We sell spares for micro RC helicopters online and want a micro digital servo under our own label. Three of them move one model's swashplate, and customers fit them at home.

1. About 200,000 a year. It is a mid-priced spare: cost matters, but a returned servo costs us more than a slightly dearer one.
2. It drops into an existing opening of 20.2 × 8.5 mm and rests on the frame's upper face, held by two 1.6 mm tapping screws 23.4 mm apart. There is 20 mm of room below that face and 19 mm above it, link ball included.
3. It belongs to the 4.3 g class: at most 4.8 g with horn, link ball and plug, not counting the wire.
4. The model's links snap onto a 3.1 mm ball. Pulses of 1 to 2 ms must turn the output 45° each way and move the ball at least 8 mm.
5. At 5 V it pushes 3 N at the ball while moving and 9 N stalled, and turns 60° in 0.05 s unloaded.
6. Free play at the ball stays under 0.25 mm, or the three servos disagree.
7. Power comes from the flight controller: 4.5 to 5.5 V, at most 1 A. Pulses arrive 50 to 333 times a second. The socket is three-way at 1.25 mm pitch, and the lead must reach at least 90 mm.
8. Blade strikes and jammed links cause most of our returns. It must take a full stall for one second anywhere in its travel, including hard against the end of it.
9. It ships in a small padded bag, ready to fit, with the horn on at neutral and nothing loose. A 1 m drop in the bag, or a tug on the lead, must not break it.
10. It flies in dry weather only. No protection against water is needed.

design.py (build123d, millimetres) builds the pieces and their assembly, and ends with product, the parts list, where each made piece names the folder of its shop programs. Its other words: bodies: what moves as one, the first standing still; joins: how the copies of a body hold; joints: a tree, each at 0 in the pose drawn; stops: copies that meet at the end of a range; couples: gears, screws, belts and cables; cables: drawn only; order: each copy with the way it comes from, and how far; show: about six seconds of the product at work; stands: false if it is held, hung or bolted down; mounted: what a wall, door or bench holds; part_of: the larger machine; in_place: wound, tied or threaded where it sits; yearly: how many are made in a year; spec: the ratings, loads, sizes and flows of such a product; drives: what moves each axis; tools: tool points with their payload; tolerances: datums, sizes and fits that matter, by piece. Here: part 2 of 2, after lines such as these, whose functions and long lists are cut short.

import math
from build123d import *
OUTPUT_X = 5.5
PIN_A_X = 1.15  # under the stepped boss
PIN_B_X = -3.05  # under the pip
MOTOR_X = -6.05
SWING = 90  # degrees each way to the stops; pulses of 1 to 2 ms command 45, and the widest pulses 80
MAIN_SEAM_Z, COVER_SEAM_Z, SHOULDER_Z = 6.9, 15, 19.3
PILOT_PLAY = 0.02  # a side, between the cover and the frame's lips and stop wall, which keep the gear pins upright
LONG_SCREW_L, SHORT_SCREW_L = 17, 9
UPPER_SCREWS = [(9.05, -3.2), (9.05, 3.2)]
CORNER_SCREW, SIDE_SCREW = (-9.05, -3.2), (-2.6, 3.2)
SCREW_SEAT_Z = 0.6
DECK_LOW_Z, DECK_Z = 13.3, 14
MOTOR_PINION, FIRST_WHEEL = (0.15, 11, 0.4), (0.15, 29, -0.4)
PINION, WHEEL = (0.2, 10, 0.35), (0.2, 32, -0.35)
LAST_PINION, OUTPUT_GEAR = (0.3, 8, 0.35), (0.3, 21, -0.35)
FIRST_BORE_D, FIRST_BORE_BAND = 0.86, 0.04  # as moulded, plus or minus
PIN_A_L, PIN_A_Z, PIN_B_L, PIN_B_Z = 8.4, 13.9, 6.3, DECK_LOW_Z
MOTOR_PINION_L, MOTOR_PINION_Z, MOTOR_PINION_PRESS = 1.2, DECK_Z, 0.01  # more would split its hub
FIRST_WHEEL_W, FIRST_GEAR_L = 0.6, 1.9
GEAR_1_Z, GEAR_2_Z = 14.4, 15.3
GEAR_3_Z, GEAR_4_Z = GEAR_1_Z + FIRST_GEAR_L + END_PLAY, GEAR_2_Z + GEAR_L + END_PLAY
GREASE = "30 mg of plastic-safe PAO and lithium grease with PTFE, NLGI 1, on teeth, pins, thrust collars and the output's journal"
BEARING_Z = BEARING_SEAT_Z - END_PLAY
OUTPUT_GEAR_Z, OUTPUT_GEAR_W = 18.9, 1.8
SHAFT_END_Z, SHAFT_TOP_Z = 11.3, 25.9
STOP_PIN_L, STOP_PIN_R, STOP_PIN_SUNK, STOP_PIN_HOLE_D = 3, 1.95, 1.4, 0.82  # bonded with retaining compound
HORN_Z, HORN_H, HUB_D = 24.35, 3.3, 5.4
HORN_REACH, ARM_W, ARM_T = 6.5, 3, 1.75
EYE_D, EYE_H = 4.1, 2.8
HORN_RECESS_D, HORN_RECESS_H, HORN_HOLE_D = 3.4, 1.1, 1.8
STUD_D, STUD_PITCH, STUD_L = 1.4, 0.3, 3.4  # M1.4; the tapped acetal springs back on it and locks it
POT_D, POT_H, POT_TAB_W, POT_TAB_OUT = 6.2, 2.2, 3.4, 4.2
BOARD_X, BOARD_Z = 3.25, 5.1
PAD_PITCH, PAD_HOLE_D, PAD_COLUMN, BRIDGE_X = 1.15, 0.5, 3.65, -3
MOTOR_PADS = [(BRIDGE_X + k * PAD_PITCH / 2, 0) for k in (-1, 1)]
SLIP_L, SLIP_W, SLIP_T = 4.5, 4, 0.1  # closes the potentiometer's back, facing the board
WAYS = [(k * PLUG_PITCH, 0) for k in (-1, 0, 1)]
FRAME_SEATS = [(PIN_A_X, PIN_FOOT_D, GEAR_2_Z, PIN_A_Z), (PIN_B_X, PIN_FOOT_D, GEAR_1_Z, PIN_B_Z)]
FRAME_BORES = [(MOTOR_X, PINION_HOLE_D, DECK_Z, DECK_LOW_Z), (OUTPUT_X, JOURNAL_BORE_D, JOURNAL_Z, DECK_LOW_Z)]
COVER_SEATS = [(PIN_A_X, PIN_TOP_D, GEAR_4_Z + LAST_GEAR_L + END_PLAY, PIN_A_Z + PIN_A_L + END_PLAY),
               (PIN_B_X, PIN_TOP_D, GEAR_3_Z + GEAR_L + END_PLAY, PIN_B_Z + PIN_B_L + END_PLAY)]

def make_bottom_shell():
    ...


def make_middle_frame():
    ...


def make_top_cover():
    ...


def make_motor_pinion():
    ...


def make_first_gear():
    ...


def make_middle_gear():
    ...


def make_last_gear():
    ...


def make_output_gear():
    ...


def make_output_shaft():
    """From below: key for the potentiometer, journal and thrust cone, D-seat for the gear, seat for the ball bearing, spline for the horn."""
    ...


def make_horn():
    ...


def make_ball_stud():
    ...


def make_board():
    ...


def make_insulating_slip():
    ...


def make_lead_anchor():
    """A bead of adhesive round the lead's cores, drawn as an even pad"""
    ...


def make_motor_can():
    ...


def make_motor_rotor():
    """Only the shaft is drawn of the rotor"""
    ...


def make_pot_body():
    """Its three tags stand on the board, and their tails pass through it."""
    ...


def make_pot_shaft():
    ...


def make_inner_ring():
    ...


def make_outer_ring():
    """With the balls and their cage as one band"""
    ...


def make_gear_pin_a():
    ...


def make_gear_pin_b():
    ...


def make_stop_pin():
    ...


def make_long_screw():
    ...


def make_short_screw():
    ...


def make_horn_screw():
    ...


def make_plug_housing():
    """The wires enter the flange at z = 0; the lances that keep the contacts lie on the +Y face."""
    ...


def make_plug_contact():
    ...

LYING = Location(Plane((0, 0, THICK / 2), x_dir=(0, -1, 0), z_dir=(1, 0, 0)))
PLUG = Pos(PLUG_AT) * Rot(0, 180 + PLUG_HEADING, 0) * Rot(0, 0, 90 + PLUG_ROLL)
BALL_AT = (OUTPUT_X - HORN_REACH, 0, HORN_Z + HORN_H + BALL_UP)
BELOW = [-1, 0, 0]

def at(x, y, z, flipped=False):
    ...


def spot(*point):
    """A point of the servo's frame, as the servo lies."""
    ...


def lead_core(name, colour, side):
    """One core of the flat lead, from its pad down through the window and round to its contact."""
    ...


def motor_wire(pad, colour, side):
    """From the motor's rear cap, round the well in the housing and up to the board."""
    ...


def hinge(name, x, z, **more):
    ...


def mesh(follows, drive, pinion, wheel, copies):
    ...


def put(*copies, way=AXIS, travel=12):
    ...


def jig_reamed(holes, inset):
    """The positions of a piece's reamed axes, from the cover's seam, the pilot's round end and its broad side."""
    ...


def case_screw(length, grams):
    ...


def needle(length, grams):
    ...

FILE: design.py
if __name__ == "__main__":
    middle_gear, long_screw, plug_contact = make_middle_gear(), make_long_screw(), make_plug_contact()
    assembly = Compound(children=[
        LYING * make_middle_frame(),  # Middle frame-1
        LYING * make_bottom_shell(),  # Bottom shell-1
        LYING * make_top_cover(),  # Top cover-1
        at(MOTOR_X, 0, DECK_LOW_Z) * make_motor_can(),  # Motor can-1
        at(MOTOR_X, 0, DECK_LOW_Z) * make_motor_rotor(),  # Motor rotor-1
        at(MOTOR_X, 0, MOTOR_PINION_Z) * make_motor_pinion(),  # Motor pinion-1
        at(PIN_A_X, 0, PIN_A_Z) * make_gear_pin_a(),  # Gear pin A-1
        at(PIN_B_X, 0, PIN_B_Z) * make_gear_pin_b(),  # Gear pin B-1
        at(PIN_B_X, 0, GEAR_1_Z) * make_first_gear(),  # First gear-1
        at(PIN_A_X, 0, GEAR_2_Z) * middle_gear,  # Middle gear-1
        at(PIN_B_X, 0, GEAR_3_Z) * middle_gear,  # Middle gear-2
        at(PIN_A_X, 0, GEAR_4_Z) * make_last_gear(),  # Last gear-1
        at(OUTPUT_X, 0, OUTPUT_GEAR_Z) * make_output_gear(),  # Output gear-1
        at(OUTPUT_X, 0, SHAFT_END_Z) * make_output_shaft(),  # Output shaft-1
        at(OUTPUT_X + STOP_PIN_R, 0, OUTPUT_GEAR_Z + STOP_PIN_SUNK - STOP_PIN_L) * make_stop_pin(),  # Stop pin-1
        at(OUTPUT_X, 0, BEARING_Z) * make_inner_ring(),  # Bearing inner ring-1
        at(OUTPUT_X, 0, BEARING_Z) * make_outer_ring(),  # Bearing outer ring-1
        at(OUTPUT_X, 0, DECK_LOW_Z) * make_pot_body(),  # Potentiometer body-1
        at(OUTPUT_X, 0, DECK_LOW_Z) * make_pot_shaft(),  # Potentiometer shaft-1
        at(BOARD_X, 0, BOARD_Z) * make_board(),  # Control board-1
        at(BOARD_X + PAD_COLUMN, 0, BOARD_Z) * make_lead_anchor(),  # Lead anchor-1
        at(OUTPUT_X, 0, DECK_LOW_Z - POT_H - SLIP_T) * make_insulating_slip(),  # Insulating slip-1
        at(OUTPUT_X, 0, HORN_Z) * make_horn(),  # Horn-1
        at(OUTPUT_X, 0, HORN_Z + HORN_H - HORN_RECESS_H) * make_horn_screw(),  # Horn screw-1
        at(OUTPUT_X - HORN_REACH, 0, HORN_Z + HORN_H) * make_ball_stud(),  # Ball stud-1
        *[at(x, y, SHOULDER_Z) * long_screw for x, y in UPPER_SCREWS],  # Long screw
        at(*CORNER_SCREW, SCREW_SEAT_Z, flipped=True) * long_screw,  # Long screw-3
        at(*SIDE_SCREW, SCREW_SEAT_Z, flipped=True) * make_short_screw(),  # Short screw-1
        LYING * PLUG * make_plug_housing(),  # Plug housing-1
        *[LYING * PLUG * Pos(way) * plug_contact for way in WAYS],  # Plug contact
    ])

MOTOR = "coreless motor 6 x 12, shaft 0.8, 5 V 10 ohm, 48000 rpm, 0.45 mN m stalled"
POT = "servo potentiometer 5k linear, 6 mm, 220 degrees, hollow shaft with D-bore 1.35, board tags"
BEARING = "ball bearing MR63, 3 x 6 x 2"
PLUG_SET = "crimp plug, 3 ways, 1.25 mm pitch, 1 A, with contacts"
CONTACTS = ["Plug contact-1", "Plug contact-2", "Plug contact-3"]

product = {
    "name": "Micro digital swashplate servo, 4.3 g",
    "yearly": 200000,
    "pieces": {
        "Top cover": {"folder": "top_cover", "material": "PA6", "finish": "black plastic"},
        "Middle frame": {"folder": "middle_frame", "material": "PA6", "finish": "black plastic"},
        "Bottom shell": {"folder": "bottom_shell", "material": "PA6", "finish": "black plastic"},
        "Motor pinion": {"folder": "motor_pinion", "material": "alloy steel 42CrMo4", "finish": "blackened steel"},
        "First gear": {"folder": "first_gear", "material": "PA6", "finish": "white plastic"},
        "Middle gear": {"folder": "middle_gear", "material": "alloy steel 42CrMo4", "finish": "blackened steel"},
        "Last gear": {"folder": "last_gear", "material": "alloy steel 42CrMo4", "finish": "blackened steel"},
        "Output gear": {"folder": "output_gear", "material": "aluminium 7075-T6", "finish": "aluminium"},
        "Output shaft": {"folder": "output_shaft", "material": "aluminium 7075-T6", "finish": "aluminium"},  # hard-anodised; the drawn sizes include the coating
        "Horn": {"folder": "horn", "material": "acetal (POM)", "finish": "white plastic",
                 "threads": [{"male": False, "d": STUD_D, "pitch": STUD_PITCH, "from": [-HORN_REACH, 0, HORN_H], "to": [-HORN_REACH, 0, HORN_H - EYE_H]}]},
        "Ball stud": {"folder": "ball_stud", "material": "stainless steel 304", "finish": "polished stainless steel",
                      "threads": [{"male": True, "d": STUD_D, "pitch": STUD_PITCH, "from": [0, 0, -STUD_PITCH], "to": [0, 0, -STUD_L]}]},
        "Control board": {"folder": "control_board", "material": "FR4", "finish": "green"},
        "Insulating slip": {"folder": "insulating_slip", "material": "PET", "finish": "clear"},
        "Motor can": {"bought": MOTOR, "material": "steel, nickel plated", "finish": "nickel", "grams": 1.3},
        "Motor rotor": {"bought": MOTOR, "material": "stainless steel", "finish": "steel", "grams": 0.05},
        "Potentiometer body": {"bought": POT, "material": "PBT-GF30", "finish": "green plastic", "grams": 0.15},
        "Potentiometer shaft": {"bought": POT, "material": "acetal (POM)", "finish": "black plastic", "grams": 0.025},
        "Bearing inner ring": {"bought": BEARING, "material": "bearing steel 100Cr6", "finish": "steel", "grams": 0.06},
        "Bearing outer ring": {"bought": BEARING, "material": "bearing steel 100Cr6", "finish": "steel", "grams": 0.14},
        "Gear pin A": needle(PIN_A_L, 0.033),
        "Gear pin B": needle(PIN_B_L, 0.025),
        "Stop pin": needle(STOP_PIN_L, 0.012),
        "Long screw": case_screw(LONG_SCREW_L, 0.1),
        "Short screw": case_screw(SHORT_SCREW_L, 0.06),
        "Horn screw": {"bought": "ISO7045 M1.6x3"},
        "Lead anchor": {"bought": "UV-curing wire-tacking adhesive, one bead", "material": "acrylic", "finish": "clear", "grams": 0.01},
        "Plug housing": {"bought": PLUG_SET, "material": "PA6", "finish": "white plastic", "grams": 0.03},
        "Plug contact": {"bought": PLUG_SET, "material": "phosphor bronze, tinned", "finish": "tin", "grams": 0.01},
    },
    "bodies": {
        "case": ["Middle frame-1"],
        "output": ["Output shaft-1", "Output gear-1", "Stop pin-1", "Bearing inner ring-1", "Potentiometer shaft-1", "Horn-1", "Horn screw-1", "Ball stud-1"],
        "gear 4": ["Last gear-1"],
        "gear 3": ["Middle gear-2"],
        "gear 2": ["Middle gear-1"],
        "gear 1": ["First gear-1"],
        "rotor": ["Motor rotor-1", "Motor pinion-1"],
    },
    "joins": [
        ["Motor can-1", "Middle frame-1", "press"],
        ["Motor can-1", "Middle frame-1", "glue"],
        ["Potentiometer body-1", "Middle frame-1", "glue"],
        ["Potentiometer body-1", "Control board-1", "solder"],
        ["Motor pinion-1", "Motor rotor-1", "press"],  # pressed on wet with retaining compound
        ["Gear pin A-1", "Middle frame-1", "press"],
        ["Gear pin B-1", "Middle frame-1", "press"],
        ["Output gear-1", "Output shaft-1", "glue"],  # with activator, as the compound cures poorly on an anodised shaft
        ["Stop pin-1", "Output gear-1", "glue"],
        ["Potentiometer shaft-1", "Output shaft-1", "press"],
        ["Horn-1", "Output shaft-1", "press"],  # pushed on by hand, and drawn home by its screw
        ["Insulating slip-1", "Potentiometer body-1", "glue"],
        ["Lead anchor-1", "Control board-1", "glue"],
    ],
    "tolerances": {"Middle frame": jig_reamed(FRAME_SEATS + FRAME_BORES, PILOT_PLAY), "Top cover": jig_reamed(COVER_SEATS, 0),
                   "First gear": {"features": [{"at": [0, 0, FIRST_GEAR_L / 2], "size": [-FIRST_BORE_BAND, FIRST_BORE_BAND]}]}},
    "joints": [
        hinge("output", OUTPUT_X, BEARING_Z, range=[-SWING, SWING]),
        hinge("gear 4", PIN_A_X, GEAR_4_Z),
        hinge("gear 3", PIN_B_X, GEAR_3_Z),
        hinge("gear 2", PIN_A_X, GEAR_2_Z),
        hinge("gear 1", PIN_B_X, GEAR_1_Z),
        hinge("rotor", MOTOR_X, DECK_LOW_Z),
    ],
    "stops": [{"joint": "output", "at": side * SWING, "between": ["Stop pin-1", "Middle frame-1"]} for side in (-1, 1)],
    "couples": [
        mesh("gear 4", "output", LAST_PINION, OUTPUT_GEAR, ["Last gear-1", "Output gear-1"]),
        mesh("gear 3", "gear 4", PINION, WHEEL, ["Middle gear-2", "Last gear-1"]),
        mesh("gear 2", "gear 3", PINION, WHEEL, ["Middle gear-1", "Middle gear-2"]),
        mesh("gear 1", "gear 2", PINION, WHEEL, ["First gear-1", "Middle gear-1"]),
        mesh("rotor", "gear 1", MOTOR_PINION, FIRST_WHEEL, ["Motor pinion-1", "First gear-1"]),
    ],
    # 0.45 mN m x 227 x 0.6 (greased) = 0.06 N m stalled, a third of it running; 48000 rpm / 227 is 1270 degrees a second, or 60 degrees in 0.05 s
    "drives": [{"joint": "output", "by": ["Motor can-1", "Motor rotor-1"], "rated": 0.02, "peak": 0.06, "speed": 1200, "brake": False}],
    "tools": [{"on": "Ball stud-1", "at": spot(*BALL_AT), "payload_kg": 0.3}],
    # One rail: 5 V (4.5 to 5.5), 0.5 A stalled, from the flight controller by the red (plus) and brown (minus) cores to J1.
    # Orange core: the 1 to 2 ms pulse, through R1 to the controller U1. There is no stop line or fuse: U1 stops driving the motor
    # when pulses cease or after a second of stall, and brakes it to a stop before a reversal; its firmware is left out
    # Motor: MOSFET bridge Q1 to Q4 (1 A), each gate on its own pin of U1 for dead time, from the pads M1 by the red and blue wires.
    # Potentiometer: the rail across its track (1 mA), its wiper to U1's converter; its tags are soldered into the holes RV1.
    "cables": [
        lead_core("minus", "#5a2a22", -1), lead_core("plus", "#e8201a", 0), lead_core("pulse", "#fb7a1e", 1),
        motor_wire(MOTOR_PADS[0], "red", -1), motor_wire(MOTOR_PADS[1], "blue", 1),
    ],
    "order": [
        {"put": ["Middle frame-1"]},
        {"group": "motor", "steps": [{"put": ["Motor can-1", "Motor rotor-1"]}, put("Motor pinion-1", travel=3)]},
        put("@motor", way=BELOW),
        # The board is soldered to the potentiometer's tags on the bench, and goes into the frame with it, the wiper set to the middle of its track
        {"group": "sensor", "steps": [{"put": ["Potentiometer body-1", "Potentiometer shaft-1"]}, put("Insulating slip-1", way=BELOW), put("Control board-1", way=BELOW, travel=3)]},
        put("@sensor", way=BELOW, travel=16),
        # The board stands clear of the frame. The motor's two wires and the lead, threaded through the shell's window, are soldered to its open
        # underside and the bead is laid; then the shell slides up the lead and over the wires' loop. Wires have no steps
        {"put": ["Lead anchor-1"], "in_place": "poured"},
        put("Bottom shell-1", way=BELOW),
        put("Short screw-1", way=BELOW),
        put("Gear pin A-1", "Gear pin B-1"),
        # Pins, journal and each gear get their share of GREASE as they go in; the film is not drawn
        put("First gear-1"),
        put("Middle gear-1"),
        put("Middle gear-2"),
        put("Last gear-1"),
        {"group": "output", "steps": [{"put": ["Output shaft-1"]}, put("Bearing inner ring-1", "Bearing outer ring-1", way=BELOW, travel=14),
                                      put("Output gear-1", way=BELOW), put("Stop pin-1", way=BELOW, travel=3)]},
        # With the stop pin midway between the stops, the shaft's flat enters the potentiometer, and its cone seats on the journal's mouth
        put("@output", travel=14),
        put("Top cover-1"),
        put("Long screw-1", "Long screw-2", travel=22),
        put("Long screw-3", way=BELOW, travel=22),
        {"group": "horn", "steps": [{"put": ["Horn-1"]}, put("Ball stud-1", travel=5)]},
        put("@horn", travel=5),
        put("Horn screw-1", travel=6),
        # The lead comes with its contacts crimped on and latched in the plug
        {"put": ["Plug housing-1", *CONTACTS], "from": [0, 0, 1], "travel": 10},
    ],
    "show": [{"move": {"output": 45}, "seconds": 0.8}, {"move": {"output": -45}, "seconds": 1.2}, {"move": {"output": 80}, "seconds": 1.4},
             {"move": {"output": -80}, "seconds": 1.6}, {"move": {"output": 0}, "seconds": 1}],
    "stands": False,
    "part_of": "RC helicopter",
    "mounted": ["Top cover-1"],  # by its ears, in the helicopter's frame
    "spec": {"grams": 4.8, "volts": 5, "watts": 2.5, "lubricant": GREASE,
             "loads": [{"joint": "output", "newton_metres": 0.06}, {"on": "Ball stud-1", "newtons": 9, "way": [0, 0, -1], "at": spot(*BALL_AT)}]},
}
